Active leg amputees who walk outdoors, carry loads and weigh up to 150 kg need a carbon-fibre prosthetic foot that returns energy at toe-off. It must also soften impact, let the shin twist in turns, and hold the socket on by vacuum drawn from walking. Present users complain of sore stumps, loosening sockets and creaking feet. One side of the toe must yield to a stone without tipping the wearer.

The foot is sold through dealers to prosthetists. They add the foot shell and hose, align the foot, and choose the heel's firmness at fitting without taking the foot apart. Dealers should be able to clean it with ordinary tools. It meets sweat, rain, dust and sock lint daily, and sweat may come down the hose.

The maker is a medium-sized orthopaedic firm with machining, composites, plastics and assembly departments. Outside suppliers do casting, forging, sheet work, rubber, springs, heat treatment, coatings and standard parts.

| Need | Target or limit |
|---|---|
| Volume | 1,500 a year |
| Wearer | up to 150 kg |
| Room in the size 26 foot shell | 245 mm long, 80 mm wide |
| Height, floor to top of adapter | 235 mm at most |
| Mass, bare foot | 750 g, within 10 % |
| Strength, to ISO 10328 | 1,770 N walking peak for 2 million cycles; 4,400 N ultimate |
| Shock travel along the shin | 12 mm or more |
| Twist about the shin | 8° or more each way, self-centring; must hold 50 N m |
| Socket vacuum | 57 kPa or more below ambient |
| Upper connection | male pyramid for four-screw modular receivers: 17 mm across the top, faces leaning 15°, on a dome of 24 mm radius |
| Socket hose | 2.4 mm bore |

**Design reasoning**

## What the toe load does to everything above it

The toe-off load governs. I take it parallel to the shin, through the tips of the toe fittings, 131 mm ahead of the shin axis. The walking peak then bends the shin by 1,770 N x 0.131 m = 232 N m, and the ultimate load by 576 N m. At the ankle bend the lever is 162 mm.

Heel strike loads the tail of the heel. Twist adds up to 50 N m. The vacuum needs a pump stroke at every step, so shock travel and pumping should share one motion.

## One ring for shock, twist and vacuum

A coil spring, a torsion element and a piston pump could do the three jobs separately. A pump that sweeps 15 cm³ in 12 mm needs 1,250 mm² of piston, which is a Ø46 bore round a Ø22 shaft. That means a large sliding seal among sweat and grit, with both springs still to house.

A hollow polyurethane ring does all three. It is compressed and twisted between two flanges, and its inside is the pump chamber. Nothing slides against a seal. Two like halves are injection moulded and hot-plate welded at the middle. The ring is 2 mm longer than the room between its seats, so it starts preloaded. Fourteen pegs at each end carry the twist.

At the full 15 mm stroke the flange rims stand 5 mm apart, so the walls are thin and fold outward, partly into seats 4 mm deep. I estimate 25 cm³ of air at rest and just under 10 at 12 mm. With duckbills that open at 3.4 kPa, the socket can fall to 104.7 x 9.9 / 25.4 + 3.4 = 44 kPa absolute, 57 below ambient. Lighter wearers need a softer grade from the same mould.

## A shaft that must be slim, light and strong

The shaft passes in front of the blades' bolt pad, whose face is 20.5 mm behind the axis. At Ø22 the M10 bolts keep 8.7 mm of thread and clear the shaft by 0.8 mm. A Ø25 shaft would leave about 7 mm.

Aluminium loses: even a solid Ø22 bar has a section modulus of 1,045 mm³ and sees 551 MPa at the ultimate load, above the yield of 7075. I use stainless 420 hardened to 48 HRC, as a tube of Ø21.95 with a 17 mm bore. Its modulus is 665 mm³, giving 349 MPa in walking and 867 at the ultimate load, against a yield of about 1,360. The fillet under the flange key is worse: I estimate that its skin just reaches yield at the ultimate load. Pyramid, dome and shaft are one piece, turned, milled, hardened and ground, so no joint lies in that load path.

Two PTFE-lined bushes guide the shaft. A neck carries the upper one up inside the ring, which puts their centres 57.5 mm apart. With 1,500 N on the toes each bears 1,500 x 131 / 57.5 = 3.4 kN, or 15.5 MPa on 22 x 10 mm. Friction of 0.04 to 0.08 takes 18 to 36 % of the load. The slide would lock only at 57.5 / (2 x 131) = 0.22. Ending the housing at its flange would bring the bushes to 50 mm and that limit to 0.19.

## Ending the travel

A stop plate on the shaft's lower end has four lugs in housing slots, which allow 9° each way all along the stroke. I estimate that the ring carries 23 N m there; the plate takes the other 27. If the ring tears, the plate takes all 50 N m and still holds. A polymer washer under the lower bush ends extension. The upper flange's hub meets the neck at 15 mm and ends compression.

The housing and upper flange are aluminium 7075, machined from bar and anodised. At 1,500 a year that suits their close bores, slots and tapped pad.

## Four springs in a closed frame

The forefoot spring runs from the pad round the ankle to the toes. The heel spring could be screwed straight to it, but the screws would fall in the split toe, where each half is about 25 mm wide and a countersink takes 14.5. So a separate coupling spring lies behind and under the forefoot spring and carries the heel.

These three are carbon-epoxy: thermoset prepreg in 0.15 mm plies, mostly along the blade, pressed, cured and routed. The forefoot spring is 6.75 mm thick up to the slit's root and thins from there to 3.2 at the toes. The coupling spring is 6.2, and the heel spring 5.85 thinning to 4.95.

The fourth is a moulded polyester-elastomer base. Its pockets take the capped toes and tail, and are 1.6 mm too close together, so the frame holds the base in tension. Base and forefoot spring are both slit, which lets each half of the toe rise by itself.

A PET film separates the two blades where they rub. It stays clear of the bolts: there a land on the coupling spring fills the gap, so the clamp holds nothing that creeps. Each M10 bolt at 35 N m gives 35 / (0.2 x 0.010) = 17.5 kN. If the clamp slips, two 5 mm dowels take 4,400 / (2 x 19.6) = 112 MPa in shear.

A soft wedge slides in from the side between coupling and heel springs and sets the heel's firmness. A polyamide seat with a nose and a keel keeps it there. In front of the wedge, a hard packing of pressed glass-epoxy is glued under the coupling spring and fills the narrow gap.

## Air path, cleaning and assembly

Air enters through a barbed elbow and a duckbill, and leaves through a second duckbill and a foam filter. Both valves use the same design of body. Wetted parts are polymer, silicone, EPDM or stainless 316, because sweat passes too. There are no cables.

The valves are screwed together on the bench. The ring is welded and leak-tested, and the valves are pushed in. Dowels and bushes are pressed into the housing; ring and shaft go in from above; stop washer, plate and retaining screw follow from below. The screw draws the ring to its preload. A soft vented plug closes the bottom and comes out by a fingernail. If the ring takes a set, a thicker stop washer restores the preload.

The frame closes last. The tail enters the base, the base is bent up at the ball to take the toes, and the blades are clamped until the dowels enter. Then the bolts go in, and finally the wedge.

## Verdict against the brief

- **Volume, 1,500 a year:** the processes suit it; not costed.
- **Foot shell:** met, 240 x 72 mm.
- **Height:** met, 212 mm.
- **Mass:** missed. The pieces add up to an estimated 0.9 kg against 825 g at most. The steel shaft is the heaviest single piece. In titanium its 22 cm³ would weigh 22 x (7.7 - 4.4) = 73 g less, not quite enough, and would yield near 880 MPa, far below what the fillet under its key sees. Question to the buyer: is 0.9 kg acceptable?
- **150 kg wearer and ISO 10328:** to be tested. I estimate 460 MPa in the forefoot spring and 438 in the heel spring in walking, and 950 and 975 at the ultimate load, against 1,200. A heel spring 9 % thinner would see 1,180 at the ultimate load, a very thin margin. The thickness drawn gives 1,180 / 1.1² = 975 MPa and a firmer heel. That holds only while the wedge carries its share, so the test needs the softest wedge. The forefoot figure relies on the foot rolling onto its midfoot: with all 4,400 N at the tips, the ankle section of 418 mm³ would see 4,400 x 162 / 418 = 1,705 MPa and fail. A toe that stays thick up to the slit's root bends less and keeps the load further forward, which the estimates leave out. To keep a tenth of the strength in hand, that bend needs more plies if the test shows the ultimate load more than 418 x 1,080 / 4,400 = 103 mm from it. The parts drawn below don't have those plies. At the shaft's fillet, walking gives 1,360 x 1,770 / 4,400 = 547 MPa, and its fatigue life in sweat must be worked out before release.
- **Shock travel:** met as free travel, 15 mm. How much of it a wearer uses is to be tested, since bush friction shortens the stroke when the load is on the toes.
- **Twist:** met, 9° each way. The ring turns it back with an estimated 23 N m, against, with 1,500 N on the toes, at most 2 x 3,400 x 0.08 x 0.011 = 6 N m of bush friction, which goes when the foot is lifted. The stop plate holds 50 N m: if only two of its four tabs bear, each takes 50 / (2 x 0.0096) = 2.6 kN on 1.9 x 3.4 mm, or 403 MPa, against a yield near 760. The whole foot is to be tested.
- **Vacuum:** to be tested. It needs a 12 mm stroke, which takes an estimated 1,460 N on the ring. With 1,500 N on the toes, bush friction leaves 1,230 N at best, so that stroke must come early in stance, when the load is nearer the shin axis. If it doesn't, the ring needs a softer grade. The 57 kPa has no margin either: to gain some, less air must be left in the ring at 12 mm. The ring weld's life and the ring's set are also unproven.
- **Pyramid and hose:** met: 17 mm across the top, 15° faces, a 24 mm dome radius, and a 3.2 mm barb for the 2.4 mm bore.
- **Yielding toe, quiet running:** to be tested. If the forefoot spring thinned all the way from the instep, the walking peak on one toe alone would put 1,770 x 90 / 126 = 1,264 MPa into the blade beside the slit's root, against 1,200. It stays 6.75 mm thick up to there, for 1,770 x 90 / 186 = 856 MPa and a toe that yields less. The most is then 1,770 x 31 / 54 = 1,016 MPa, where the toe has narrowed 28 mm from its tip. The hard packing may tap on the heel spring when the gap between them closes at heel strike. If it does, it needs a soft facing, which isn't in the model yet.
- **Heel choice at fitting:** met, with one condition: some wedge must always be in. The wedge is moulded in three hardnesses, and all three come with the foot. Without wedge and packing, 1,770 N at the tail would pull 1,770 x 100 / 12 = 14.8 kN on the two M6 heel screws, too much for every step. In case the wedge is lost, the packing moves the heel spring's pivot 16 mm back, for 1,770 x 84 / 28 = 5.3 kN. It costs some softness. It doesn't replace the wedge: on the packing alone, the ultimate load would put 4,400 x 84 / 234 = 1,579 MPa into the heel spring and break it. That stays open: the heel spring needs 4,400 x 84 / 1,080 = 342 mm³ there, or the wedge a lock that can't work loose.
- **Cleaning:** met at the bottom bearing: behind the plug, a 12 mm hexagon key frees the retaining screw, and stop plate and washer come out. To be tested at the valves, which must be pulled out of their ports past the barb before they can be unscrewed. The welded ring is replaced whole.
- **Sweat, rain, dust and lint:** to be tested. Hardened 420 can pit in salt sweat; the shaft then needs a more resistant steel.

design.py (build123d, millimetres) builds the pieces and their assembly, and ends with product, the parts list, where each made piece names the folder of its shop programs. Its other words: bodies: what moves as one, the first standing still; joins: how the copies of a body hold; joints: a tree, each at 0 in the pose drawn; flexible: thin and springy; stops: copies that meet at the end of a range; loops: pins that close a linkage; springs: their two ends; order: each copy with the way it comes from, and how far; show: about six seconds of the product at work; along: threaded on before the wire is fixed; part_of: the larger machine; limbs: a latch, tab or flap that bends as part of its piece; carries: the load of its use; yearly: how many are made in a year; spec: the ratings, loads, sizes and flows of such a product; turn: leaves its place by turning. Part 1 of 2:

FILE: design.py
"""Carbon spring foot with shock, twist and vacuum unit: size 26, for users to 150 kg."""

import math

from build123d import *


# Shin: its axis leans back, and heights along it count from the housing's lower end
LEAN = 6
SHIN_X, SHIN_Z = 65.8, 77.8
STROKE, TWIST = 15, 9
LEAD_IN = 0.5

# Housing
HOUSING_H, TUBE_D = 84, 35
FLANGE_D, FLANGE_T, FLANGE_REAR, FLANGE_EDGE_R = 53, 8, 3.3, 3
FLANGE_TOP_D, FLANGE_FALL = 52.4, 40  # outside the ring, the flange's top slopes away
BLEND_R = 4  # under the flange
PAD_X, PAD_FLANK, PAD_CORNER_R = 20.5, 10, 3.5  # the pad's face behind the axis, and the lean of its flanks
PAD_FOOT, PAD_CONE = 21, 40  # where the pad begins, and the slope of its underside
PAD_RELIEF_H, PAD_RELIEF_R = 32, 25  # the pad falls away from the blade below this height
BORE_D, BUSH_SEAT_D, NECK_D = 23.5, 25, 29  # the neck carries the upper bush up inside the ring, far from the lower one
STOP_BORE_D, STOP_BORE_H = 27.5, 24
RELIEF_D, RELIEFS = 30, ((47, 59), (72, 76))  # the bore is widened beside the bolts' threads to save weight
MOUTH_D, MOUTH_H, PLUG_GROOVE_D, PLUG_GROOVE_H, PLUG_GROOVE_W, PRY_W, PRY_H = 31.8, 4.2, 32.7, 1.9, 1.6, 9, 3
BOLT_D, BOLT_PITCH, BOLT_L, BOLT_HOLE_D, WASHER_D, WASHER_T = 10, 1.5, 25, 10.5, 18, 1.6  # the tips stay 0.8 off the shaft
LOWER_BOLT_H, BOLT_SPACING = 40.5, 25
DOWEL_D, DOWEL_L, DOWEL_Y, DOWEL_DEPTH = 5, 18, 7.5, 5  # two dowels between the bolts locate both blades, and bear the wearer's weight if the clamp slips
DOWEL_PRESS, DOWEL_PLAY, DOWEL_PILOT_D = 0.02, 0.03, 4.8

# Twist stop: the lugs of a plate on the shaft's end run in slots of the housing, each wider than its lug by the twist both ways
LUGS, LUG_CIRCLE_D, LUG_END_R, LUG_ARC, LUG_TIP_D = 4, 25.2, 3.2, 22, 31.1
STOP_PLATE_T, STOP_PLATE_BORE_D, TAB_TIP_D, TAB_RELIEF_D = 3.42, 22.3, 18.4, 1.6  # the tabs' tips are hollowed round the retaining screw
# The plate's tabs lie in two slots across the shaft's end. The slots are deeper than the plate, so that the retaining screw seats on the shaft and feels no twist
CROSS_SLOT_W, CROSS_SLOT_H, TAB_PLAY, TAB_STOCK = 6.5, 3.7, 0.06, 0.2  # the flanks of both are milled to fit

# Ring seat, alike in the housing and the upper flange
SEAT_D, SEAT_DEPTH, SEAT_CORNER_R, SEAT_LEAD_IN = 49, 4, 0.762, 0.3  # deep enough to take the ring's folded inner wall at full stroke
SEAT_RIM_R = 1.5  # the outer wall rolls over it
PEGS, PEG_D, PEG_H, PEG_TIP, PEG_CIRCLE_D, PEG_HOLE_H = 15, 5.5, 3, 0.4, 38, 3.1  # they fill their holes and pass the twist; the port takes the place of one
PORT_ANGLE = -103  # on the near side, 13 degrees behind the middle
NOTCH_ROOT_R, HOUSING_NOTCH_D, FLANGE_NOTCH_D = 21, 16, 14

# Pump ring of 98 Shore A, the grade for 150 kg; lighter users get softer grades from the same mould. Each of two like halves has an outer and an inner wall, which both fold outward.
# It is a thin bellows: at full stroke the outer wall lies double between the flanges, and the inner wall lies folded in the seats, with air still round it
RING_D, RING_END_D, RING_H = 61.5, 52.6, 20
RING_BULGE_R, BEAD_W, BEAD_H = 40, 0.4, 0.5
RING_BORE_D, RING_BELLY_D, BELLY_H, BELLY_R = 31, 36, 4.5, 4  # the bore widens toward the seam, which leaves the weld's bead clear of the neck
RING_SHOULDER_H, RING_SHOULDER_R, RING_ROOF_T = 11.4, 2, 2
INNER_WALL, INNER_SEAM_W, OUTER_SEAM_W = 2, 2, 2.5
ROOM_ROOF_D, ROOM_CORNER_R, ROOM_KNEE_H, ROOM_KNEE_R = 44.5, 1.3, 4, 6
RING_PRELOAD, RING_PLAY = 1, 0.1  # each end is drawn so far into its seat; a thicker stop washer adds to it
MELT_STOCK = 0.5  # one flat hot plate takes so much off both seam faces of each half; they are drawn as moulded, so far into their partners
PORT_R, PORT_D, PORT_ROOT, PORT_TOP = 27.5, 12, 4.8, 24
PLENUM_D, PLENUM_Z = 4.4, 8.5
PASSAGE_W, PASSAGE_L, PASSAGE_R, PASSAGE_H = 2.4, 5, 24, 9.5  # a groove up the outer wall, which stays open where the folded walls touch

# Upper flange, from its rim upward. It slips onto the shaft and its key, and the ring holds it against the dome
CAP_D, CAP_H, CAP_LIP_H, CAP_TOP_D = 55.2, 11, 3, 40
CAP_SLOPE, CAP_LIP_R, CAP_BLEND_R = ((24.7, 4.8), (21.4, 9.4)), 1, 4
KEY_D, KEY_FLATS, KEY_H, KEY_POCKET_L, KEY_CORNER_R, KEY_PLAY = 29, 24, 3, 30, 3.5, 0.2
KEY_ROOT_R, KEY_ROOT_RELIEF = 3, 2  # the shaft's fillet, and the chamfer that clears it
KEY_FILLET_R = 0.762  # the key meets the dome in a radius, so that the quench starts no crack
HUB_DEPTH = 2.5  # inside the ring, a hub meets the housing's neck at full stroke

# Pyramid with dome and shaft, from the dome's underside; the male pyramid fits the standard four-screw modular receiver
DOME_R, DOME_D = 24, 40
PYRAMID_TOP, PYRAMID_NECK, PYRAMID_W, PYRAMID_CORNER_D, PYRAMID_CROWN_R = 19.5, 9, 17, 20, 45
PYRAMID_LEAN, PYRAMID_ROOT_R = 15, 3.2
SHAFT_D, SHAFT_PLAY = 22, 0.05  # as thick as the main bolts' threads allow
SHAFT_HOLE_L, SHAFT_THREAD_L = 96, 15  # the tap drill runs on into the dome
SHAFT_RELIEF_D, SHAFT_RELIEF_END, SHAFT_RELIEF_RAMP = 18.5, 47, 3  # the thread runs out into a wider bore, which saves weight where the shaft is bent least
SHAFT_HRC = 48  # right through, from the pyramid to the shaft's end

# Bushes, retaining screw, stop washer and dust plug
BUSH_L, BUSH_PRESS, BUSH_CHAMFER = 10, 0.05, 0.3  # the press closes their bore by as much, to the shaft's nominal size
STOP_D, STOP_T, STOP_HOLE_D = 27, 1, 22.4
SCREW_D, SCREW_PITCH, SCREW_L, SCREW_HEAD_D, SCREW_HEAD_T, SCREW_RELIEF_D, SCREW_RELIEF_W = 18, 1, 13, 24, 2.2, 16.4, 3  # its wide, fine thread lets the shaft be a light tube
HEX_FLATS, HEX_PILOT_D, SCREW_HEX_DEPTH = 12.1, 12.2, 8  # for a 12 mm hexagon key
PLUG_WALL, PLUG_H, PLUG_BEAD, PLUG_LAND, PRY_PLAY = 1.5, 4, 0.35, 0.3, 0.5  # soft, with a bead that slopes both ways and a lip for a fingernail
VENT_D, VENT_BOSS_D = 2, 7  # it breathes through a foam filter

# Valves: the same body, spacer and duckbill serve as intake and as exhaust. Each is screwed together on the bench and pushed in whole, and turns in its port to aim the elbow
VALVE_D, VALVE_L, VALVE_BARB_D, VALVE_BARB_Z, VALVE_BARB_L, VALVE_BARB_LAND = 7.5, 13.5, 8.1, 7, 2.5, 0.3
VALVE_PRESS, VALVE_FLATS, VALVE_FLATS_L = 0.2, 6, 3
VALVE_THREAD, VALVE_PITCH, VALVE_THREAD_L, VALVE_TAPPED_L, STEM_RELIEF_D, STEM_RELIEF_W = 5, 0.8, 5, 7.6, 4, 1.3
O_RING_D, O_RING_CORD, GLAND_D, GLAND_H = 4.5, 0.8, 6.4, 0.62  # it keeps outside air from passing the elbow's thread
VALVE_BORE_D, VALVE_SEAT, VALVE_OUTLET_D = 4.2, 3, 2.9  # the duckbill's flange drops down the bore onto a flat seat
DUCKBILL_D, DUCKBILL_FLANGE_T, DUCKBILL_L = 4, 1.2, 5
SPACER_D, SPACER_BORE_D, DUCKBILL_SQUEEZE = 4, 3, 0.25  # the fitting's stem pushes the spacer, which clamps the flange by a fifth
ELBOW_W, ELBOW_H, BARB_Z, BARB_REACH, BARB_D, BARB_CREST_D = 8, 9.5, 5, 14.3, 3.2, 3.8  # the barb takes a hose of 2.4 mm bore
ELBOW_LID_D, ELBOW_LID_H = 7, 1
AIRWAY_D = 1.6
EXHAUST_D, EXHAUST_L, EXHAUST_END_R = 7.5, 9.5, 1.6
EXHAUST_HEX, EXHAUST_HEX_L, EXHAUST_PILOT_D, EXHAUST_PILOT_L = 2.55, 3, 2.6, 4  # for a 2.5 mm hexagon key, behind the filter
FILTER_D, FILTER_T, FILTER_POCKET_D, FILTER_MOUTH_D, FILTER_LIP = 5, 2.5, 4.4, 3.6, 0.5  # the foam is pushed in behind a lip

# Springs. A course is a row of legs: a length, or a radius and the angle that it turns through, to the left if positive
BLADE_W = 55
BLADE_TOP_W, TAPER_H, CORNER_CUT = 37, 53, 1.5  # the uprights narrow above this height on the shin, and the front corners at the heel screws are cut off
FOREFOOT_T, FOREFOOT_TIP_T, FOREFOOT_TOP, FOREFOOT_L = 6.75, 3.2, 74, 136
COUPLING_T, COUPLING_TOP, COUPLING_L = 6.2, 75.5, 71
UPRIGHT_END, OFFSET_BEND, ANKLE_BEND, INSTEP_R, SLOPE = 23, (50, -24.5), (27, 81), 73, 11.5
SLIT_W, SLIT_L, SLIT_ROOT_D, TIP_W, TIP_GAP, TIP_L, TIP_RAMP = 4.5, 90, 6, 48, 13, 28, 26
FILM_T, FILM_W, FILM_START = 0.25, 53, 34  # it lies only where the blades rub, from so many degrees into the ankle bend
LAND_FOOT, LAND_RAMP = 30, 3  # down to this height, two more plies in the coupling spring fill the film's gap, so that the bolts clamp nothing that creeps
PLATE_T, PLATE_W, PLATE_HOLE_D = 1.52, 20, 10.2  # the two bolts key it, and it covers the dowels
HEEL_T, HEEL_TAIL_T = 5.85, 4.95
HEEL_FLAT, HEEL_ARCH_R, HEEL_UNDER_R, HEEL_RISE, HEEL_RUN, HEEL_SWEEP_R, HEEL_TAIL_SLOPE, HEEL_TAIL_L = 25.5, 106, 90, 17, 13, 125, 9, 19
HEEL_TAIL_W, HEEL_TAIL_R = 38, 17
HEEL_SCREW_X, HEEL_SCREW_L = 13.5, 12  # behind the coupling spring's end
HEEL_SCREW_Y = 12
HEEL_SCREW_D, HEEL_SCREW_PITCH, HEEL_SCREW_HEAD_D, HEEL_HOLE_D, COUNTERSINK_D = 6, 1, 13.44, 6.6, 14.5
SLEEVE_HEAD_D, SLEEVE_HEAD_H, SLEEVE_RIM_H, SLEEVE_FLAT_D = 18, 2.5, 0.6, 8.5
SLEEVE_D, SLEEVE_L, SLEEVE_PLAY, SLEEVE_CHAMFER = 9, 5.5, 0.1, 0.3

# Lay-up of the three springs: prepreg with its fibres along the blade, every sixth ply woven at 45 degrees, woven glass on both faces; inner plies drop where it thins
PLY_T, BIAS_EVERY, CURE_C, CURE_BAR, CURE_MINUTES = 0.15, 6, 130, 6.2, 120

# Wedge and its seat, along the coupling spring's underside from that spring's front end
WEDGE_REAR, WEDGE_L, SEAT_L, SEAT_T, NOSE_REAR, NOSE_L, NOSE_H = 79, 35.5, 22, 1, 2.2, 5, 4.8
WEDGE_W = 40
KEEL_Y, KEEL_W, KEEL_END, KEEL_H, KEEL_RAMP = 13.5, 3, 9.5, 3.2, 1.2  # a keel under the seat stands in a notch at the wedge's far side, and holds it both ways by 3 mm
FIN_ROOT, FIN_TIP, NOTCH_H, KEEL_PLAY = 2.2, 1.2, 5.5, 0.2  # a soft fin shuts the notch: it folds under the keel for a thumb, and stands up behind it
KEEL_OVERRUN = 3.2  # the wedge is pushed so far past its place, until the keel has left the folded fin's tip, and is drawn back against the fin
WEDGE_SQUEEZE, WEDGE_TIP_PLAY, WEDGE_RAMP_W, WEDGE_RAMP_H = 0.1, 0.3, 2.5, 0.7  # only its rear is squeezed, so that a thumb slides it in and out
PIP_D, PIP_H, PIP_X, PIP_Y = 4, 1.2, 6, 9  # two soft pips, drawn into the heel spring, keep it up against the seat while the gap opens at toe-off
WEDGE_CORE_W, WEDGE_CORE_L, WEDGE_CORE_H, WEDGE_CORE_PITCH = 7, 9, 5.5, 11
PACKING_FRONT, PACKING_L, PACKING_W, PACKING_DEPTH = 33.5, 8, 48, 3  # behind the coupling spring's front end; it spares the heel screws if the wedge is lost. The heel spring cuts its depth down to the gap
DRAFT = 1

# Base spring: stations (x, z) of its underside and its top, and its plan
FOOT_L, FOOT_H = 240, 212
SOLE_UNDER = ((-2, 2.3), (6, 0.7), (18, 0), (30, 0.7), (50, 3.9), (63, 6), (76, 6.8), (88, 6.3), (100, 4.9), (108, 3.6), (116, 2.9), (138, 0.9), (165, 0), (188, 0.9), (210, 4.3), (224, 7.2), (234, 10.2), (242, 13.3))
SOLE_TOP = ((-2, 7.4), (15, 6.2), (29, 6.3), (43, 7.7), (58, 10), (76, 12.1), (94, 10.8), (108, 9.3), (136, 6.4), (156, 5.7), (170, 7), (187, 8.4), (210, 11.9), (224, 14.7), (242, 19))
HEEL_R, WAIST_X, WAIST_W, BALL_X, BALL_W, TOE_R = 30.5, 90, 57, 170, 70, 36
SOLE_EDGE_R = 2.3
BASE_SLIT_W, BASE_SLIT_X = 3, 122
CUP_R, CUP_H, CUP_SHOULDER, CUP_FOOT = 27.5, 18.2, (23, 15.2), 4
CUP_WALL_TOP = ((20, 18.4), (28, 16.8), (40, 16.2), (58, 15.7), (72, 14.8), (83, 11))
TROUGH_W, TROUGH_R, MOUTH_X = 46, 8, 20
HUMP_FRONT, HUMP_FRONT_LEAN, HUMP_H, HUMP_X, HUMP_FALL, HUMP_FOOT = 216.5, 25, 23.8, 181, 4.5, 4
HUMP_RAMP, MOUTH_SKEW = ((158, 4.6), (168, 9.8), (175, 15), (178, 20.5), (181, 24.2)), 7
HUMP_INNER, HUMP_OUTER, HUMP_LEAN, HUMP_EDGE_R = 1, 31.7, 13, 4.5
HUMP_BLEND_R, HUMP_BLEND_Z, HUMP_BLEND_SLOPE = 3, 7.3, 7  # the blend into the sole, and its height at the mouth
RIDGE_Z, RIDGE_SLOPE, RIDGE_W, RIDGE_FLANK, RIDGE_RUN_OUT = 11.8, 10, 2, 13, 36
RIDGES = ((32, 1.1), (28, 2.3), (24, 3.3))  # radius about the toe's centre, and height
CAP_GRIP = 0.3
CAP_WALL, TOE_CAP_END, HEEL_CAP_END, BASE_STRETCH = 1.4, 4.5, 2.2, 0.8  # the caps are drawn so far into their pockets' ends
TOE_CAP_L, TOE_CAP_H, TOE_CAP_R, TOE_CAP_RISE, TOE_CAP_PITCH, HEEL_CAP_L = 24, 8.5, 2, 1.3, 6, 16

# Travel of the springs under the greatest load
FOREFOOT_TRAVEL, HEEL_TRAVEL, ANKLE_BACK, TOE_FLEX = 48, 11, 3, 8
HEEL_ROOT_X, HEEL_ROOT_Z, BASE_ROOT_Z, BASE_LEEWAY = 92, 18, 14, 0.5  # the heel bends behind its packing
USER_KG = 150
BALL_BEND = 25  # how far the base is bent up at the ball to take the forefoot spring


def way(degrees):
    return Vector(math.cos(math.radians(degrees)), math.sin(math.radians(degrees)))


def course(start, heading, legs, aside=0):
    """The ends of each leg as (point, heading), on a line that runs so far to the left of the course."""
    point = Vector(start) + way(heading + 90) * aside
    marks = [(point, heading)]
    for leg in legs:
        if isinstance(leg, tuple):
            radius, turn = leg
            arm = math.copysign(radius, turn) - aside
            point += (way(heading + 90) - way(heading + turn + 90)) * arm
            heading += turn
        else:
            point += way(heading) * leg
        marks.append((point, heading))
    return marks


def edges_of(marks):
    """The lines and arcs between a course's marks."""
    return [Edge.make_line(a, b) if before == after else Edge.make_tangent_arc(a, way(before), b) for (a, before), (b, after) in zip(marks, marks[1:])]


def strip(one, other):
    """The side view of a spring between two courses."""
    ends = [Edge.make_line(one[k][0], other[k][0]) for k in (0, -1)]
    return Face(Wire([*edges_of(one), *edges_of(other), *ends]))


def frame_at(point, heading):
    """A place in the side view, with its x along the heading."""
    return Pos(point.X, 0, point.Y) * Rot(0, -heading, 0)


def on_shin(x, h):
    """A point of the side view, ahead of the shin axis and up it."""
    return Vector(SHIN_X, SHIN_Z) + way(LEAN) * x + way(LEAN + 90) * h


# Sizes that follow
SHIN = frame_at(on_shin(0, 0), LEAN)
BOLT_HEIGHTS = (LOWER_BOLT_H, LOWER_BOLT_H + BOLT_SPACING)
DOWEL_H = LOWER_BOLT_H + BOLT_SPACING / 2
FLANGE_UNDER = HOUSING_H - FLANGE_T
SEAM_H = HOUSING_H + RING_H / 2
CAP_RIM_H = HOUSING_H + RING_H
DOME_H = CAP_RIM_H + CAP_H
SEAT_H = HOUSING_H - SEAT_DEPTH
NECK_H = CAP_RIM_H + HUB_DEPTH - STROKE
STOP_PLATE_H = STOP_BORE_H - STOP_T - STOP_PLATE_T
SHAFT_L = DOME_H - STOP_PLATE_H
SHAFT_HOLE_D = SCREW_D - SCREW_PITCH
DRILL_POINT = math.tan(math.radians(31))
SLOT_ARC = LUG_ARC + 2 * TWIST
KEY_L = KEY_H - LEAD_IN
PYRAMID_FOOT_W = PYRAMID_W - 2 * (PYRAMID_TOP - PYRAMID_NECK) * math.tan(math.radians(PYRAMID_LEAN))
DOME_CENTRE = -math.sqrt(DOME_R**2 - (DOME_D / 2) ** 2)
RING_FOOT = RING_H / 2 + RING_PRELOAD + SEAT_DEPTH
SPACER_Z = VALVE_SEAT + DUCKBILL_FLANGE_T - DUCKBILL_SQUEEZE
SPACER_L = VALVE_L - VALVE_THREAD_L - SPACER_Z
PEG_ANGLES = [k * 360 / PEGS for k in range(1, PEGS)]
INSTEP_BEND = (INSTEP_R, 90 - LEAN - SLOPE - OFFSET_BEND[1] - ANKLE_BEND[1])
COUPLING_UNDER = -FILM_T - COUPLING_T
FOREFOOT_X = PAD_X + FOREFOOT_T
BOLT_SEAT_X = FOREFOOT_X + FILM_T + COUPLING_T


def blade_course(top, length, aside):
    """From a height on the shin to a length beyond the instep, beside the forefoot spring's rear face."""
    return course(on_shin(-FOREFOOT_X, top), LEAN - 90, [top - UPRIGHT_END, OFFSET_BEND, ANKLE_BEND, INSTEP_BEND, length], aside)


COUPLING_END = blade_course(COUPLING_TOP, COUPLING_L, COUPLING_UNDER)[-1][0]
MIDFOOT = frame_at(COUPLING_END, -SLOPE)
TOE_TIP = blade_course(FOREFOOT_TOP, FOREFOOT_L, 0)[-1][0]
TOE = frame_at(TOE_TIP, -SLOPE)
HEEL_LEGS = [HEEL_FLAT, (HEEL_ARCH_R, SLOPE + HEEL_RISE), HEEL_RUN, (HEEL_SWEEP_R, HEEL_TAIL_SLOPE - HEEL_RISE), HEEL_TAIL_L]
HEEL_TOP = course(COUPLING_END, 180 - SLOPE, HEEL_LEGS)
TAIL = frame_at(HEEL_TOP[-1][0] + way(HEEL_TAIL_SLOPE - 90) * HEEL_TAIL_T / 2, HEEL_TAIL_SLOPE)
TINE_W = (TIP_W - TIP_GAP) / 2
TINE_Y = (TIP_W + TIP_GAP) / 4
TOE_CAPS = [TOE * Pos(0, side * TINE_Y, FOREFOOT_TIP_T / 2) for side in (-1, 1)]
TOE_PLUG = Rot(0, TOE_CAP_PITCH - SLOPE, 0) * Pos(0, 0, TOE_CAP_RISE)
BOLT_PLACES = [SHIN * Pos(-BOLT_SEAT_X, 0, h) * Rot(0, -90, 0) for h in BOLT_HEIGHTS]
BLADE_SEAM = SHIN * Location((-FOREFOOT_X, 0, 0), (0, -90, 0))
DOWEL_PLACES = [Location((-PAD_X, side * DOWEL_Y, DOWEL_H), (0, -90, 0)) for side in (-1, 1)]
HEEL_SCREW_PLACES = [MIDFOOT * Pos(-HEEL_SCREW_X, side * HEEL_SCREW_Y, 0) for side in (-1, 1)]
WEDGE = MIDFOOT * Pos(-WEDGE_REAR, 0, 0)
FLIP = Rot(180, 0, 0)
RING_HALVES = [SHIN * Pos(0, 0, SEAM_H) * Rot(0, 0, PORT_ANGLE) * side for side in (Location(), FLIP)]
INTAKE, EXHAUST = (half * Pos(PORT_R, 0, PORT_TOP - VALVE_L) for half in RING_HALVES)
EXHAUST_CAP = EXHAUST * Pos(0, 0, VALVE_L)
ACROSS = 100
BESIDE = Plane.XZ.offset(-ACROSS / 2)
STANDING = (Align.CENTER, Align.CENTER, Align.MIN)
HANGING = (Align.CENTER, Align.CENTER, Align.MAX)


def peg_places(port_angle=0):
    return [way(port_angle + angle) * PEG_CIRCLE_D / 2 for angle in PEG_ANGLES]


def housing_section():
    """The tube with the bolt pad behind it."""
    touch = way(90 + PAD_FLANK) * TUBE_D / 2
    corner = Vector(-PAD_X, touch.Y - (PAD_X + touch.X) * math.tan(math.radians(PAD_FLANK)))
    with BuildSketch() as section:
        with BuildLine():
            ThreePointArc(touch, (TUBE_D / 2, 0), (touch.X, -touch.Y))
            Polyline(touch, corner, (corner.X, -corner.Y), (touch.X, -touch.Y))
        make_face()
        fillet(section.vertices().group_by(Axis.X)[0], PAD_CORNER_R)
    return section.sketch


def lug_places():
    return [k * 360 / LUGS for k in range(LUGS)]


def lugs(arc):
    """The stop plate's lugs or, over a longer arc, their slots."""
    with BuildSketch() as sketch:
        for angle in lug_places():
            SlotArc(Edge.make_circle(LUG_CIRCLE_D / 2, start_angle=angle - arc / 2, end_angle=angle + arc / 2), 2 * LUG_END_R)
    return sketch.sketch


def round_corners(sketch, *corners):
    """Rounds the corners nearest to (x, y, radius) of the sketch that is being built."""
    for x, y, radius in corners:
        fillet(sketch.vertices().sort_by_distance((x, y))[0], radius)


def seat_cutter(port_angle):
    """The ring's seat below z = 0, with its round rim and the holes for the pegs."""
    inner, seat = NECK_D / 2, SEAT_D / 2
    with BuildPart() as cutter:
        with BuildSketch(Plane.XZ) as section:
            Polygon((inner, 1), (inner, -SEAT_DEPTH), (seat, -SEAT_DEPTH), (seat, 0), (seat + 2 * SEAT_RIM_R, 0), (seat + 2 * SEAT_RIM_R, 1), align=None)
            round_corners(section, (inner, -SEAT_DEPTH, SEAT_CORNER_R), (seat, -SEAT_DEPTH, SEAT_CORNER_R), (seat, 0, SEAT_RIM_R))
        revolve(axis=Axis.Z)
        with Locations(*[place - (0, 0, SEAT_DEPTH) for place in peg_places(port_angle)]):
            Cylinder(PEG_D / 2, PEG_HOLE_H, align=HANGING)
            Cone(PEG_D / 2, PEG_D / 2 + LEAD_IN, LEAD_IN * DRILL_POINT, align=HANGING)
    return cutter.part


def housing_stem():
    """Tube and pad, blended into a plate from which the flange is cut."""
    with BuildPart() as stem:
        with Locations((0, 0, FLANGE_UNDER)):
            Box(ACROSS, ACROSS, 2 * FLANGE_T, align=STANDING)
        extrude(housing_section().moved(Pos(0, 0, PAD_FOOT)), amount=FLANGE_UNDER - PAD_FOOT)
        fillet(stem.faces().filter_by(Plane.XY).sort_by(Axis.Z)[1].inner_wires()[0].edges(), BLEND_R)
    return stem.part


def make_housing():
    r, reach = TUBE_D / 2, FLANGE_D / 2 + FLANGE_REAR
    with BuildPart() as housing:
        with BuildSketch(Plane.XY.offset(FLANGE_UNDER)):
            with Locations((-FLANGE_REAR / 2, 0)):
                SlotOverall(FLANGE_D + FLANGE_REAR, FLANGE_D)
        extrude(amount=FLANGE_T)
        fillet(housing.edges().group_by(Axis.Z)[0], FLANGE_EDGE_R)
        extrude(housing.faces().sort_by(Axis.Z)[0], amount=FLANGE_UNDER)
        add(housing_stem(), mode=Mode.INTERSECT)
        # Below the pad the tube is round, and the flange's top slopes away behind the ring
        with BuildSketch(Plane.XZ):
            cone_top = PAD_FOOT + (reach - r) / math.tan(math.radians(PAD_CONE))
            Polygon((r, PAD_FOOT), (reach, PAD_FOOT), (reach, cone_top), align=None)
            fall = (reach + 1 - FLANGE_TOP_D / 2) * math.tan(math.radians(FLANGE_FALL))
            Polygon((FLANGE_TOP_D / 2, HOUSING_H), (reach + 1, HOUSING_H - fall), (reach + 1, HOUSING_H), align=None)
        revolve(axis=Axis.Z, mode=Mode.SUBTRACT)
        Cylinder(r, PAD_FOOT, align=STANDING)
        chamfer(housing.edges().group_by(Axis.Z)[0], LEAD_IN)
        with BuildSketch(Plane.XZ):
            with Locations((-PAD_X, PAD_RELIEF_H)):
                Rectangle(2 * (PAD_X - r), PAD_RELIEF_H - PAD_FOOT, align=(Align.CENTER, Align.MAX))
            with Locations((PAD_RELIEF_R - PAD_X, PAD_RELIEF_H)):
                Circle(PAD_RELIEF_R, mode=Mode.SUBTRACT)
        extrude(amount=r, both=True, mode=Mode.SUBTRACT)
        # The pad's face is milled flat right up to the flange
        with Locations((-PAD_X, 0, FLANGE_UNDER)):
            Box(2 * BLEND_R, FLANGE_D, 2 * BLEND_R, align=(Align.MAX, Align.CENTER, Align.MAX), mode=Mode.SUBTRACT)
        with Locations((0, 0, HOUSING_H)):
            Cylinder(NECK_D / 2, NECK_H - HOUSING_H, align=STANDING)
        chamfer(housing.edges().group_by(Axis.Z)[-1], LEAD_IN)
        # Mouth and groove for the plug, room for the stop plate, and the bore with a seat for a bush at each end
        with BuildSketch(Plane.XZ):
            bore, seat, stop, mouth, groove = BORE_D / 2, BUSH_SEAT_D / 2, STOP_BORE_D / 2, MOUTH_D / 2, PLUG_GROOVE_D / 2
            low, high = STOP_BORE_H + BUSH_L, NECK_H - BUSH_L
            Polygon((0, 0), (mouth + LEAD_IN, 0), (mouth, LEAD_IN), (mouth, PLUG_GROOVE_H), (groove, PLUG_GROOVE_H), (groove, PLUG_GROOVE_H + PLUG_GROOVE_W),
                    (mouth, PLUG_GROOVE_H + PLUG_GROOVE_W), (mouth, MOUTH_H), (stop + LEAD_IN, MOUTH_H), (stop, MOUTH_H + LEAD_IN), (stop, STOP_BORE_H),
                    (seat + SEAT_LEAD_IN, STOP_BORE_H), (seat, STOP_BORE_H + SEAT_LEAD_IN), (seat, low), (bore, low),
                    (bore, high), (seat, high), (seat, NECK_H - SEAT_LEAD_IN), (seat + SEAT_LEAD_IN, NECK_H), (0, NECK_H), align=None)
        revolve(axis=Axis.Z, mode=Mode.SUBTRACT)
        for start, end in RELIEFS:
            with Locations((0, 0, start)):
                Cylinder(RELIEF_D / 2, end - start, align=STANDING, mode=Mode.SUBTRACT)
        extrude(lugs(SLOT_ARC), amount=STOP_BORE_H, dir=(0, 0, 1), mode=Mode.SUBTRACT)
        Box(PRY_W, TUBE_D, PRY_H, align=(Align.CENTER, Align.MIN, Align.MIN), mode=Mode.SUBTRACT)
        with Locations(way(PORT_ANGLE) * (NOTCH_ROOT_R + HOUSING_NOTCH_D / 2) + (0, 0, HOUSING_H)):
            Cylinder(HOUSING_NOTCH_D / 2, FLANGE_T + 1, align=HANGING, mode=Mode.SUBTRACT)
        add(Pos(0, 0, HOUSING_H) * seat_cutter(PORT_ANGLE), mode=Mode.SUBTRACT)
        with Locations(*[Location((-PAD_X, 0, h), (0, 90, 0)) for h in BOLT_HEIGHTS]):
            Cylinder(BOLT_D / 2, PAD_X, align=STANDING, mode=Mode.SUBTRACT)
        with Locations(*DOWEL_PLACES):
            CounterSinkHole((DOWEL_D - DOWEL_PRESS) / 2, DOWEL_D / 2 + SEAT_LEAD_IN, depth=DOWEL_DEPTH, counter_sink_angle=90)
            Cylinder(DOWEL_PILOT_D / 2, DOWEL_DEPTH + LEAD_IN, align=HANGING, mode=Mode.SUBTRACT)
    return housing.part


def upper_flange_section():
    rim, bore, floor = CAP_D / 2, SHAFT_D / 2, CAP_H - KEY_H
    with BuildSketch() as section:
        Polygon((bore + LEAD_IN, HUB_DEPTH), (NECK_D / 2, HUB_DEPTH), (NECK_D / 2, 0), (rim, 0), (rim, CAP_LIP_H), *CAP_SLOPE, (CAP_TOP_D / 2, CAP_H), (bore + KEY_ROOT_RELIEF, CAP_H),
                (bore + KEY_ROOT_RELIEF, floor), (bore, CAP_H - KEY_L - KEY_ROOT_R), (bore, HUB_DEPTH + LEAD_IN), align=None)
        fillet(section.vertices().filter_by_position(Axis.X, CAP_SLOPE[1][0], CAP_SLOPE[0][0]), CAP_BLEND_R)
        fillet(section.vertices().group_by(Axis.X)[-1], CAP_LIP_R)
    return section.sketch


def make_upper_flange():
    with BuildPart() as flange:
        with BuildSketch(Plane.XZ):
            add(upper_flange_section())
        revolve(axis=Axis.Z)
        add(FLIP * seat_cutter(-PORT_ANGLE), mode=Mode.SUBTRACT)
        with BuildSketch(Plane.XY.offset(CAP_H)) as pocket:
            RectangleRounded(KEY_POCKET_L, KEY_FLATS, KEY_CORNER_R)
        extrude(amount=-KEY_H, mode=Mode.SUBTRACT)
        extrude(pocket.sketch.moved(Pos(0, 0, -LEAD_IN)), amount=LEAD_IN, taper=-45, mode=Mode.SUBTRACT)
        with Locations(way(PORT_ANGLE) * (NOTCH_ROOT_R + FLANGE_NOTCH_D / 2)):
            Cylinder(FLANGE_NOTCH_D / 2, CAP_H, align=STANDING, mode=Mode.SUBTRACT)
    return flange.part


def pyramid_marks():
    """On the cone that leaves the pyramid's round corners: the crown's edge, and where the round root leaves the cone and meets the dome."""
    corner, centre = PYRAMID_CORNER_D / 2, Vector(0, DOME_CENTRE)
    crown = Vector(corner, PYRAMID_TOP - PYRAMID_CROWN_R + math.sqrt(PYRAMID_CROWN_R**2 - corner**2))
    down, aside, reach = way(-90 - PYRAMID_LEAN), way(-PYRAMID_LEAN) * PYRAMID_ROOT_R, DOME_R + PYRAMID_ROOT_R
    start = crown + aside - centre
    root = start - down * (start.dot(down) + math.sqrt(reach**2 - start.cross(down).length ** 2))
    return crown, centre + root - aside, centre + root * DOME_R / reach


def pyramid_section():
    """Half of the turned piece: the shaft, its key, the dome and the cone."""
    shaft, key, hole = (SHAFT_D - SHAFT_PLAY) / 2, KEY_D / 2, SHAFT_HOLE_D / 2
    thread, relief, thread_end, relief_end = SCREW_D / 2, SHAFT_RELIEF_D / 2, SHAFT_THREAD_L - SHAFT_L, SHAFT_RELIEF_END - SHAFT_L
    crown, neck, dome_top = pyramid_marks()
    with BuildSketch() as section:
        with BuildLine():
            Polyline((0, PYRAMID_TOP), (0, SHAFT_HOLE_L + hole * DRILL_POINT - SHAFT_L), (hole, SHAFT_HOLE_L - SHAFT_L), (hole, relief_end), (relief, relief_end - SHAFT_RELIEF_RAMP),
                     (relief, thread_end + relief - thread), (thread, thread_end), (thread, -SHAFT_L), (shaft - LEAD_IN, -SHAFT_L), (shaft, LEAD_IN - SHAFT_L), (shaft, -KEY_L),
                     (key - SEAT_LEAD_IN, -KEY_L), (key, SEAT_LEAD_IN - KEY_L), (key, 0), (DOME_D / 2, 0))
            RadiusArc((DOME_D / 2, 0), dome_top, -DOME_R)
            RadiusArc(dome_top, neck, PYRAMID_ROOT_R)
            Line(neck, crown)
            RadiusArc(crown, (0, PYRAMID_TOP), -PYRAMID_CROWN_R)
        make_face()
        round_corners(section, (shaft, -KEY_L, KEY_ROOT_R), (key, 0, KEY_FILLET_R))
    return section.sketch


def pyramid_flank():
    """What is milled away beside one face of the pyramid, down to its round root."""
    with BuildSketch() as flank:
        Polygon((PYRAMID_FOOT_W / 2, PYRAMID_NECK), (DOME_R, PYRAMID_NECK), (DOME_R, PYRAMID_TOP), (PYRAMID_W / 2, PYRAMID_TOP), align=None)
        fillet(flank.vertices().sort_by(Axis.X)[0], PYRAMID_ROOT_R)
    return flank.sketch


def make_pyramid_shaft():
    with BuildPart() as pyramid:
        with BuildSketch(Plane.XZ):
            add(pyramid_section())
        revolve(axis=Axis.Z)
        # The four faces that the receiver's set screws bear on
        for turn in range(4):
            with BuildSketch(Plane.XZ.rotated((0, 0, 90 * turn))):
                add(pyramid_flank())
            extrude(amount=DOME_R, both=True, mode=Mode.SUBTRACT)
        # Two flats key the upper flange, and two slots the stop plate
        with BuildSketch(Plane.YZ):
            with GridLocations(KEY_FLATS - KEY_PLAY + KEY_D, 0, 2, 1):
                RectangleRounded(KEY_D, 2 * KEY_H + KEY_ROOT_R, KEY_FILLET_R, align=(Align.CENTER, Align.MAX))
        extrude(amount=DOME_R, both=True, mode=Mode.SUBTRACT)
        with Locations(*[Location((0, 0, -SHAFT_L), angle) for angle in lug_places()[:2]]):
            Box(KEY_D, CROSS_SLOT_W, CROSS_SLOT_H, align=STANDING, mode=Mode.SUBTRACT)
    return pyramid.part


def ring_bore():
    """What the inner wall encloses."""
    bore, belly = RING_BORE_D / 2, RING_BELLY_D / 2
    with BuildPart() as hollow:
        with BuildSketch(Plane.XZ) as section:
            Polygon((0, -MELT_STOCK), (belly, -MELT_STOCK), (belly, 0), (bore, BELLY_H), (bore, RING_FOOT), (0, RING_FOOT), align=None)
            round_corners(section, (bore, BELLY_H, BELLY_R))
        revolve(axis=Axis.Z)
    return hollow.part


def ring_room():
    """The air between the walls of one half, and the passage up to the port."""
    lip, seam = RING_BELLY_D / 2 + INNER_SEAM_W, RING_D / 2 - OUTER_SEAM_W
    inner, outer, roof = RING_BORE_D / 2 + INNER_WALL, ROOM_ROOF_D / 2, RING_FOOT - RING_ROOF_T
    with BuildPart() as room:
        with BuildSketch(Plane.XZ) as section:
            Polygon((lip, -MELT_STOCK), (seam, -MELT_STOCK), (seam, 0), (outer, roof), (inner, roof), (inner, ROOM_KNEE_H), (lip, 0), align=None)
            round_corners(section, (outer, roof, ROOM_CORNER_R), (inner, roof, ROOM_CORNER_R), (inner, ROOM_KNEE_H, ROOM_KNEE_R))
        revolve(axis=Axis.Z)
        with BuildSketch(Plane.XY.offset(-MELT_STOCK)):
            with Locations((PASSAGE_R, 0)):
                SlotOverall(PASSAGE_L, PASSAGE_W)
        extrude(amount=PASSAGE_H + MELT_STOCK, taper=DRAFT)
    return room.part


def make_ring_half():
    seam, end, foot, port = RING_D / 2, RING_END_D / 2, SEAT_D / 2 - RING_PLAY, PORT_D / 2
    floor = PORT_TOP - VALVE_L
    with BuildPart() as half:
        with BuildSketch(Plane.XZ) as section:
            with BuildLine():
                Polyline((end, RING_H / 2), (foot, RING_SHOULDER_H), (foot, RING_FOOT - SEAT_CORNER_R), (foot - SEAT_CORNER_R, RING_FOOT), (0, RING_FOOT),
                         (0, -MELT_STOCK), (seam + BEAD_W, -MELT_STOCK), (seam + BEAD_W, 0), (seam, BEAD_H))
                RadiusArc((seam, BEAD_H), (end, RING_H / 2), -RING_BULGE_R)
            make_face()
            round_corners(section, (foot, RING_SHOULDER_H, RING_SHOULDER_R))
        revolve(axis=Axis.Z)
        with Locations(*[place + (0, 0, RING_FOOT) for place in peg_places()]):
            Cylinder(PEG_D / 2, PEG_H, align=STANDING)
        chamfer(half.edges().group_by(Axis.Z)[-1], PEG_TIP)
        # The port rises from the wall like a bud
        with BuildSketch(Plane.XZ.shift_origin((PORT_R, 0, 0))):
            with BuildLine():
                Polyline((port - 0.2, PORT_TOP), (0, PORT_TOP), (0, PORT_ROOT))
                Spline((0, PORT_ROOT), (port - 1, PORT_ROOT + port - 1), (port, PORT_TOP - port), (port - 0.2, PORT_TOP), tangents=((1, 0), (0, 1)))
            make_face()
        revolve(axis=Axis((PORT_R, 0, 0), (0, 0, 1)))
        add([ring_bore(), ring_room()], mode=Mode.SUBTRACT)
        with Locations((PORT_R, 0, floor)):
            Cylinder((VALVE_D - VALVE_PRESS) / 2, VALVE_L, align=STANDING, mode=Mode.SUBTRACT)
            Cylinder(PLENUM_D / 2, floor - PLENUM_Z, align=HANGING, mode=Mode.SUBTRACT)
    return half.part


def make_bush():
    """ISO 3547 wrapped bush, 22 x 25 x 10, before it is pressed in."""
    with BuildPart() as bush:
        Cylinder((BUSH_SEAT_D + BUSH_PRESS) / 2, BUSH_L, align=STANDING)
        Hole((SHAFT_D + BUSH_PRESS) / 2)
        chamfer(bush.edges().filter_by(GeomType.CIRCLE), BUSH_CHAMFER)
    return bush.part


def make_stop_washer():
    with BuildPart() as washer:
        Cylinder(STOP_D / 2, STOP_T, align=STANDING)
        Hole(STOP_HOLE_D / 2)
    return washer.part


def tab_relief():
    """The centre of the round corner beside a tab's root, which clears the shaft's prong."""
    flank = (CROSS_SLOT_W - TAB_PLAY) / 2
    return Vector(math.sqrt((STOP_PLATE_BORE_D / 2) ** 2 - flank**2), flank + TAB_RELIEF_D / 2)


def stop_plate_outline(finished=True):
    """The blank has stock on the flanks of its tabs, and no reliefs beside them."""
    with BuildSketch() as outline:
        Circle(STOP_D / 2)
        add(lugs(LUG_ARC))
        Circle(LUG_TIP_D / 2, mode=Mode.INTERSECT)
        Circle(STOP_PLATE_BORE_D / 2, mode=Mode.SUBTRACT)
        with PolarLocations(0, LUGS // 2, angular_range=180):
            Rectangle(STOP_PLATE_BORE_D, CROSS_SLOT_W - TAB_PLAY + (0 if finished else 2 * TAB_STOCK))
        Circle(TAB_TIP_D / 2, mode=Mode.SUBTRACT)
        if finished:
            with PolarLocations(0, LUGS):
                with Locations(tab_relief(), (tab_relief().X, -tab_relief().Y)):
                    Circle(TAB_RELIEF_D / 2, mode=Mode.SUBTRACT)
    return outline.sketch


def make_stop_plate():
    with BuildPart() as plate:
        extrude(stop_plate_outline(), amount=STOP_PLATE_T, dir=(0, 0, 1))
    return plate.part


def make_retaining_screw():
    head, thread, relief, hole = SCREW_HEAD_D / 2, SCREW_D / 2, SCREW_RELIEF_D / 2, HEX_PILOT_D / 2
    step = thread - relief
    with BuildPart() as screw:
        with BuildSketch(Plane.XZ):
            Polygon((hole, -SCREW_HEAD_T), (head - LEAD_IN, -SCREW_HEAD_T), (head, LEAD_IN - SCREW_HEAD_T), (head, 0), (relief, 0), (relief, SCREW_RELIEF_W),
                    (thread, SCREW_RELIEF_W), (thread, SCREW_L - step), (relief, SCREW_L), (hole, SCREW_L), align=None)
        revolve(axis=Axis.Z)
        with BuildSketch(Plane.XY.offset(-SCREW_HEAD_T)):
            RegularPolygon(HEX_FLATS / 2, 6, major_radius=False)
        extrude(amount=SCREW_HEX_DEPTH, mode=Mode.SUBTRACT)
    return screw.part


def make_dust_plug():
    skirt, crest, boss, pocket = MOUTH_D / 2, MOUTH_D / 2 + PLUG_BEAD, VENT_BOSS_D / 2, FILTER_POCKET_D / 2
    ledge = PLUG_GROOVE_H + PLUG_BEAD
    with BuildPart() as plug:
        with BuildSketch(Plane.XZ) as section:
            Polygon((VENT_D / 2, 0), (skirt, 0), (skirt, PLUG_GROOVE_H), (crest, ledge), (crest, ledge + PLUG_LAND), (skirt, PLUG_GROOVE_H + PLUG_GROOVE_W), (skirt - PLUG_BEAD / 2, PLUG_H),
                    (skirt - PLUG_WALL, PLUG_H), (skirt - PLUG_WALL, PLUG_WALL), (boss, PLUG_WALL), (boss, PLUG_H), (pocket, PLUG_H), (pocket, PLUG_WALL), (VENT_D / 2, PLUG_WALL), align=None)
            fillet([section.vertices().sort_by_distance((r, PLUG_WALL))[0] for r in (boss, skirt - PLUG_WALL)], PLUG_WALL / 3)
        revolve(axis=Axis.Z)
        # The lip lies in the housing's notch, with room above it for a fingernail
        with BuildSketch():
            with Locations((0, skirt - PLUG_WALL)):
                Rectangle(PRY_W - 2 * PRY_PLAY, TUBE_D, align=(Align.CENTER, Align.MIN))
            Circle(TUBE_D / 2, mode=Mode.INTERSECT)
        extrude(amount=PLUG_WALL)
    return plug.part


def make_valve_body():
    r, bore, outlet, thread = VALVE_D / 2, VALVE_BORE_D / 2, VALVE_OUTLET_D / 2, VALVE_THREAD / 2
    tapped = VALVE_L - VALVE_TAPPED_L
    with BuildPart() as body:
        with BuildSketch(Plane.XZ):
            Polygon((outlet, 0), (r - LEAD_IN, 0), (r, LEAD_IN), (r, VALVE_BARB_Z - VALVE_BARB_L), (VALVE_BARB_D / 2, VALVE_BARB_Z - VALVE_BARB_LAND), (VALVE_BARB_D / 2, VALVE_BARB_Z), (r, VALVE_BARB_Z),
                    (r, VALVE_L), (GLAND_D / 2, VALVE_L), (GLAND_D / 2, VALVE_L - GLAND_H), (thread, VALVE_L - GLAND_H),
                    (thread, tapped), (bore, tapped), (bore, VALVE_SEAT), (outlet, VALVE_SEAT), align=None)
        revolve(axis=Axis.Z)
        # Spanner flats, inboard of the barb that seals
        with GridLocations(VALVE_FLATS + VALVE_D, 0, 2, 1):
            Box(VALVE_D, VALVE_D, VALVE_FLATS_L, align=STANDING, mode=Mode.SUBTRACT)
    return body.part


def make_o_ring():
    with BuildPart() as ring:
        Torus((O_RING_D + O_RING_CORD) / 2, O_RING_CORD / 2)
    return ring.part


def make_valve_spacer():
    with BuildPart() as spacer:
        Cylinder(SPACER_D / 2, SPACER_L, align=STANDING)
        Hole(SPACER_BORE_D / 2)
    return spacer.part

def make_duckbill():
    """The air leaves by the bill, along z."""
    with BuildPart() as valve:
        Cylinder(DUCKBILL_D / 2, DUCKBILL_FLANGE_T, align=STANDING)
        Cylinder(1.35, DUCKBILL_L, align=STANDING)
        with BuildSketch(Plane.XZ):
            Polygon((-3, 0), (3, 0), (3, DUCKBILL_FLANGE_T), (0.5, DUCKBILL_L), (-0.5, DUCKBILL_L), (-3, DUCKBILL_FLANGE_T), align=None)
        extrude(amount=DUCKBILL_D, both=True, mode=Mode.INTERSECT)
        Cylinder(0.9, 3, align=STANDING, mode=Mode.SUBTRACT)
        Box(0.5, 1.6, DUCKBILL_L, align=STANDING, mode=Mode.SUBTRACT)
    return valve.part


def make_hose_elbow():
    with BuildPart() as elbow:
        with BuildSketch():
            RectangleRounded(ELBOW_W, ELBOW_W, 3)
        extrude(amount=ELBOW_H - ELBOW_LID_H)
        Cylinder(ELBOW_LID_D / 2, ELBOW_H, align=STANDING)
        fillet(elbow.edges().group_by(Axis.Z)[-1], ELBOW_LID_H / 2)
        Cylinder(STEM_RELIEF_D / 2, STEM_RELIEF_W, align=HANGING)
        with Locations((0, 0, -STEM_RELIEF_W)):
            Cylinder(VALVE_THREAD / 2, VALVE_THREAD_L - STEM_RELIEF_W, align=HANGING)
        with BuildSketch(Plane.XY.offset(BARB_Z)):
            Polygon((0, 0), (0, BARB_D / 2), (3 - BARB_REACH, BARB_D / 2), (3 - BARB_REACH, BARB_CREST_D / 2), (-BARB_REACH, BARB_D / 2 - 0.3), (-BARB_REACH, 0), align=None)
        revolve(axis=Axis((0, 0, BARB_Z), (1, 0, 0)))
        with Locations((0, 0, BARB_Z + 1)):
            Cylinder(AIRWAY_D / 2 + 0.2, BARB_Z + 1 + VALVE_THREAD_L, align=HANGING, mode=Mode.SUBTRACT)
        with Locations(Location((0, 0, BARB_Z), (0, -90, 0))):
            Cylinder(AIRWAY_D / 2, BARB_REACH, align=STANDING, mode=Mode.SUBTRACT)
    return elbow.part


def make_exhaust_cap():
    r, thread, relief, hole = EXHAUST_D / 2, VALVE_THREAD / 2, STEM_RELIEF_D / 2, AIRWAY_D / 2
    mouth, pocket, lip = FILTER_MOUTH_D / 2, FILTER_POCKET_D / 2, EXHAUST_L - FILTER_LIP
    floor = lip - FILTER_T
    with BuildPart() as cap:
        with BuildSketch(Plane.XZ) as section:
            Polygon((hole, -VALVE_THREAD_L), (thread - LEAD_IN, -VALVE_THREAD_L), (thread, LEAD_IN - VALVE_THREAD_L), (thread, -STEM_RELIEF_W), (relief, -STEM_RELIEF_W), (relief, 0),
                    (r, 0), (r, EXHAUST_L), (mouth, EXHAUST_L), (mouth, lip), (pocket, lip), (pocket, floor), (hole, floor), align=None)
            fillet(section.vertices().group_by(Axis.Y)[-1].sort_by(Axis.X)[-1], EXHAUST_END_R)
        revolve(axis=Axis.Z)
        with Locations((0, 0, floor)):
            Cylinder(EXHAUST_PILOT_D / 2, EXHAUST_PILOT_L, align=HANGING, mode=Mode.SUBTRACT)
        with BuildSketch(Plane.XY.offset(floor)):
            RegularPolygon(EXHAUST_HEX / 2, 6, major_radius=False)
        extrude(amount=-EXHAUST_HEX_L, mode=Mode.SUBTRACT)
    return cap.part


def make_filter():
    with BuildPart() as disc:
        Cylinder(FILTER_D / 2, FILTER_T, align=HANGING)
    return disc.part


def forefoot_courses():
    """It keeps its thickness up to the slit's root, so that one toe alone can bear the walking peak."""
    under, over = blade_course(FOREFOOT_TOP, FOREFOOT_L, 0), blade_course(FOREFOOT_TOP, FOREFOOT_L - SLIT_L, FOREFOOT_T)
    over.append(blade_course(FOREFOOT_TOP, FOREFOOT_L, FOREFOOT_TIP_T)[-1])
    return under, over


def forefoot_side():
    return strip(*forefoot_courses())


def coupling_courses():
    """Its front face stands out as a land under the bolts."""
    under, over = blade_course(COUPLING_TOP, COUPLING_L, COUPLING_UNDER), blade_course(COUPLING_TOP, COUPLING_L, -FILM_T)
    land = [(on_shin(-FOREFOOT_X - back, h), LEAN - 90) for back, h in ((0, COUPLING_TOP), (0, LAND_FOOT), (FILM_T, LAND_FOOT - LAND_RAMP))]
    return under, land + over[1:]


def coupling_side():
    return strip(*coupling_courses())


def heel_under():
    """The underside keeps the tail's thickness up to the arch, and gains the rest in it."""
    tail = course(COUPLING_END, 180 - SLOPE, HEEL_LEGS, HEEL_TAIL_T)
    arch = (HEEL_UNDER_R + HEEL_T, SLOPE + HEEL_RISE)
    arch_end = course(COUPLING_END, 180 - SLOPE, [arch], HEEL_T)[-1][0]
    flat = (tail[3][0] - arch_end).dot(way(90 + HEEL_RISE)) / way(180 - SLOPE).dot(way(90 + HEEL_RISE))
    return course(COUPLING_END, 180 - SLOPE, [flat, arch], HEEL_T) + tail[3:]


def heel_side():
    return strip(HEEL_TOP, heel_under())


def toe_slit():
    """What is routed out between the tines, from their tips."""
    with BuildSketch() as slit:
        with BuildLine():
            Polyline((-SLIT_L, 0), (-SLIT_L, SLIT_W / 2), (-TIP_L - TIP_RAMP, SLIT_W / 2), (-TIP_L, TIP_GAP / 2), (1, TIP_GAP / 2), (1, 0))
            mirror(about=Plane.XZ)
        make_face()
        with Locations((-SLIT_L, 0)):
            Circle(SLIT_ROOT_D / 2)
    return slit.sketch


def top_taper(top):
    """How far an upright's edge is cut back, as (height on the shin, depth)."""
    return [(TAPER_H, 0), (top, (BLADE_W - BLADE_TOP_W) / 2)]


def tip_taper():
    """The same for the tines, along them from their tips."""
    return [(-TIP_L - TIP_RAMP, 0), (-TIP_L, (BLADE_W - TIP_W) / 2), (0, (BLADE_W - TIP_W) / 2)]


def corner_taper():
    """The same for the front corners of the coupling spring and the heel spring."""
    return [(-CORNER_CUT, 0), (0, CORNER_CUT)]


def edge_cutter(plane, taper):
    """What a taper along the plane's x takes off both edges of a blade."""
    half, (start, _), (end, deep) = BLADE_W / 2, taper[0], taper[-1]
    with BuildPart() as cutter:
        with BuildSketch(plane):
            Polygon(*[(x, half - depth) for x, depth in taper], (end + 1, half - deep), (end + 1, half + 1), (start, half + 1), align=None)
            mirror(about=Plane.XZ)
        extrude(amount=2 * FOREFOOT_T, both=True)
    return cutter.part


def upright_cutter(top):
    """The taper of an upright, and its holes for bolts and dowels."""
    with BuildPart() as cutter:
        add(edge_cutter(Plane(BLADE_SEAM), top_taper(top)))
        with Locations(*BOLT_PLACES):
            Cylinder(BOLT_HOLE_D / 2, BOLT_L, align=HANGING)
        with Locations(*[SHIN * place for place in DOWEL_PLACES]):
            Cylinder((DOWEL_D + DOWEL_PLAY) / 2, 2 * DOWEL_L)
    return cutter.part


def make_forefoot_spring():
    with BuildPart() as spring:
        with BuildSketch(Plane.XZ):
            add(forefoot_side())
        extrude(amount=BLADE_W / 2, both=True)
        with BuildSketch(Plane(TOE)):
            add(toe_slit())
        extrude(amount=2 * FOREFOOT_T, both=True, mode=Mode.SUBTRACT)
        add([upright_cutter(FOREFOOT_TOP), edge_cutter(Plane(TOE), tip_taper())], mode=Mode.SUBTRACT)
    return spring.part


def make_coupling_spring():
    with BuildPart() as spring:
        with BuildSketch(Plane.XZ):
            add(coupling_side())
        extrude(amount=BLADE_W / 2, both=True)
        add([upright_cutter(COUPLING_TOP), edge_cutter(Plane(MIDFOOT), corner_taper())], mode=Mode.SUBTRACT)
        with Locations(*[place * Pos(0, 0, COUPLING_T) for place in HEEL_SCREW_PLACES]):
            CounterSinkHole(HEEL_HOLE_D / 2, COUNTERSINK_D / 2, depth=COUPLING_T + 1, counter_sink_angle=90)
    return spring.part


def heel_plan():
    """Seen square to the tail, from the tail's end: it narrows evenly, and ends in round corners."""
    length = (TAIL.inverse() * MIDFOOT).position.X + HEEL_T
    with BuildSketch() as plan:
        Polygon((0, -HEEL_TAIL_W / 2), (length, -BLADE_W / 2), (length, BLADE_W / 2), (0, HEEL_TAIL_W / 2), align=None)
        fillet(plan.vertices().group_by(Axis.X)[0], HEEL_TAIL_R)
    return plan.sketch


def make_heel_spring():
    with BuildPart() as spring:
        with BuildSketch(Plane.XZ):
            add(heel_side())
        extrude(amount=BLADE_W / 2, both=True)
        with BuildSketch(Plane(TAIL).offset(-ACROSS / 2)):
            add(heel_plan())
        extrude(amount=ACROSS, mode=Mode.INTERSECT)
        add(edge_cutter(Plane(MIDFOOT), corner_taper()), mode=Mode.SUBTRACT)
        with Locations(*HEEL_SCREW_PLACES):
            Cylinder(SLEEVE_D / 2, HEEL_T + 1, align=HANGING, mode=Mode.SUBTRACT)
    return spring.part


def film_course(aside):
    """From its place in the ankle bend to the coupling spring's end."""
    start, heading = course(*blade_course(FOREFOOT_TOP, 0, 0)[2], [(ANKLE_BEND[0], FILM_START)])[-1]
    return course(start, heading, [(ANKLE_BEND[0], ANKLE_BEND[1] - FILM_START), INSTEP_BEND, COUPLING_L - CORNER_CUT], aside)


def make_film():
    with BuildPart() as film:
        with BuildSketch(Plane.XZ):
            add(strip(film_course(-FILM_T), film_course(0)))
        extrude(amount=FILM_W / 2, both=True)
    return film.part


def make_reinforcing_plate():
    with BuildPart() as plate:
        with BuildSketch():
            SlotCenterPoint((BOLT_SPACING / 2, 0), (0, 0), PLATE_W)
            with Locations((0, 0), (BOLT_SPACING, 0)):
                Circle(PLATE_HOLE_D / 2, mode=Mode.SUBTRACT)
        extrude(amount=PLATE_T)
    return plate.part


def make_threaded_sleeve():
    head, r, thread = SLEEVE_HEAD_D / 2, (SLEEVE_D - SLEEVE_PLAY) / 2, HEEL_SCREW_D / 2
    with BuildPart() as sleeve:
        with BuildSketch(Plane.XZ):
            with BuildLine():
                Polyline((SLEEVE_FLAT_D / 2, -SLEEVE_HEAD_H), (thread, -SLEEVE_HEAD_H), (thread, SLEEVE_L), (r - SLEEVE_CHAMFER, SLEEVE_L), (r, SLEEVE_L - SLEEVE_CHAMFER), (r, 0), (head, 0), (head, -SLEEVE_RIM_H))
                RadiusArc((head, -SLEEVE_RIM_H), (SLEEVE_FLAT_D / 2, -SLEEVE_HEAD_H), SLEEVE_HEAD_D)
            make_face()
        revolve(axis=Axis.Z)
    return sleeve.part


def nose_line():
    """The face where seat and wedge meet, from the rear."""
    return [(NOSE_REAR, -NOSE_H), (NOSE_L, -NOSE_H), (NOSE_L + 0.5, -SEAT_T), (SEAT_L, -SEAT_T), (SEAT_L + 0.1, 0)]


def at_wedge(side):
    """A side view, as seen from the wedge's origin."""
    return Rot(0, 0, SLOPE) * Pos(-WEDGE.position.X, -WEDGE.position.Z) * side


def make_wedge_seat():
    """Its top is glued under the coupling spring; x runs forward from the nose."""
    with BuildPart() as seat:
        with BuildSketch(BESIDE):
            Polygon((-0.4, 1), *nose_line(), (SEAT_L + 0.1, 1), align=None)
            add(at_wedge(coupling_side()), mode=Mode.SUBTRACT)
        extrude(amount=ACROSS)
        with BuildSketch(Plane.XY.offset(1)):
            Rectangle(ACROSS, WEDGE_W)
        extrude(amount=-2 * NOSE_H, taper=DRAFT, mode=Mode.INTERSECT)
        # The keel runs forward from the nose, and is ramped on the side that the wedge comes from
        with BuildSketch(Plane.XY.offset(-SEAT_T)):
            with Locations((NOSE_L - 1, KEEL_Y)):
                Rectangle(KEEL_END - NOSE_L + 1, KEEL_W, align=(Align.MIN, Align.MIN))
        extrude(amount=-KEEL_H, taper=DRAFT)
        with BuildSketch(Plane.YZ.offset(NOSE_L + 0.5)):
            Polygon((KEEL_Y, KEEL_RAMP - SEAT_T - KEEL_H), (KEEL_Y, -SEAT_T - KEEL_H), (KEEL_Y + KEEL_RAMP, -SEAT_T - KEEL_H), align=None)
        extrude(amount=KEEL_END, mode=Mode.SUBTRACT)
    return seat.part


def make_heel_packing():
    """It fills the gap between coupling spring and heel spring, just in front of the wedge."""
    legs = [PACKING_FRONT, PACKING_L]
    with BuildPart() as packing:
        with BuildSketch(Plane.XZ):
            add(strip(course(COUPLING_END, 180 - SLOPE, legs)[1:], course(COUPLING_END, 180 - SLOPE, legs, PACKING_DEPTH)[1:]))
            add(heel_side(), mode=Mode.SUBTRACT)
        extrude(amount=PACKING_W / 2, both=True)
    return packing.part
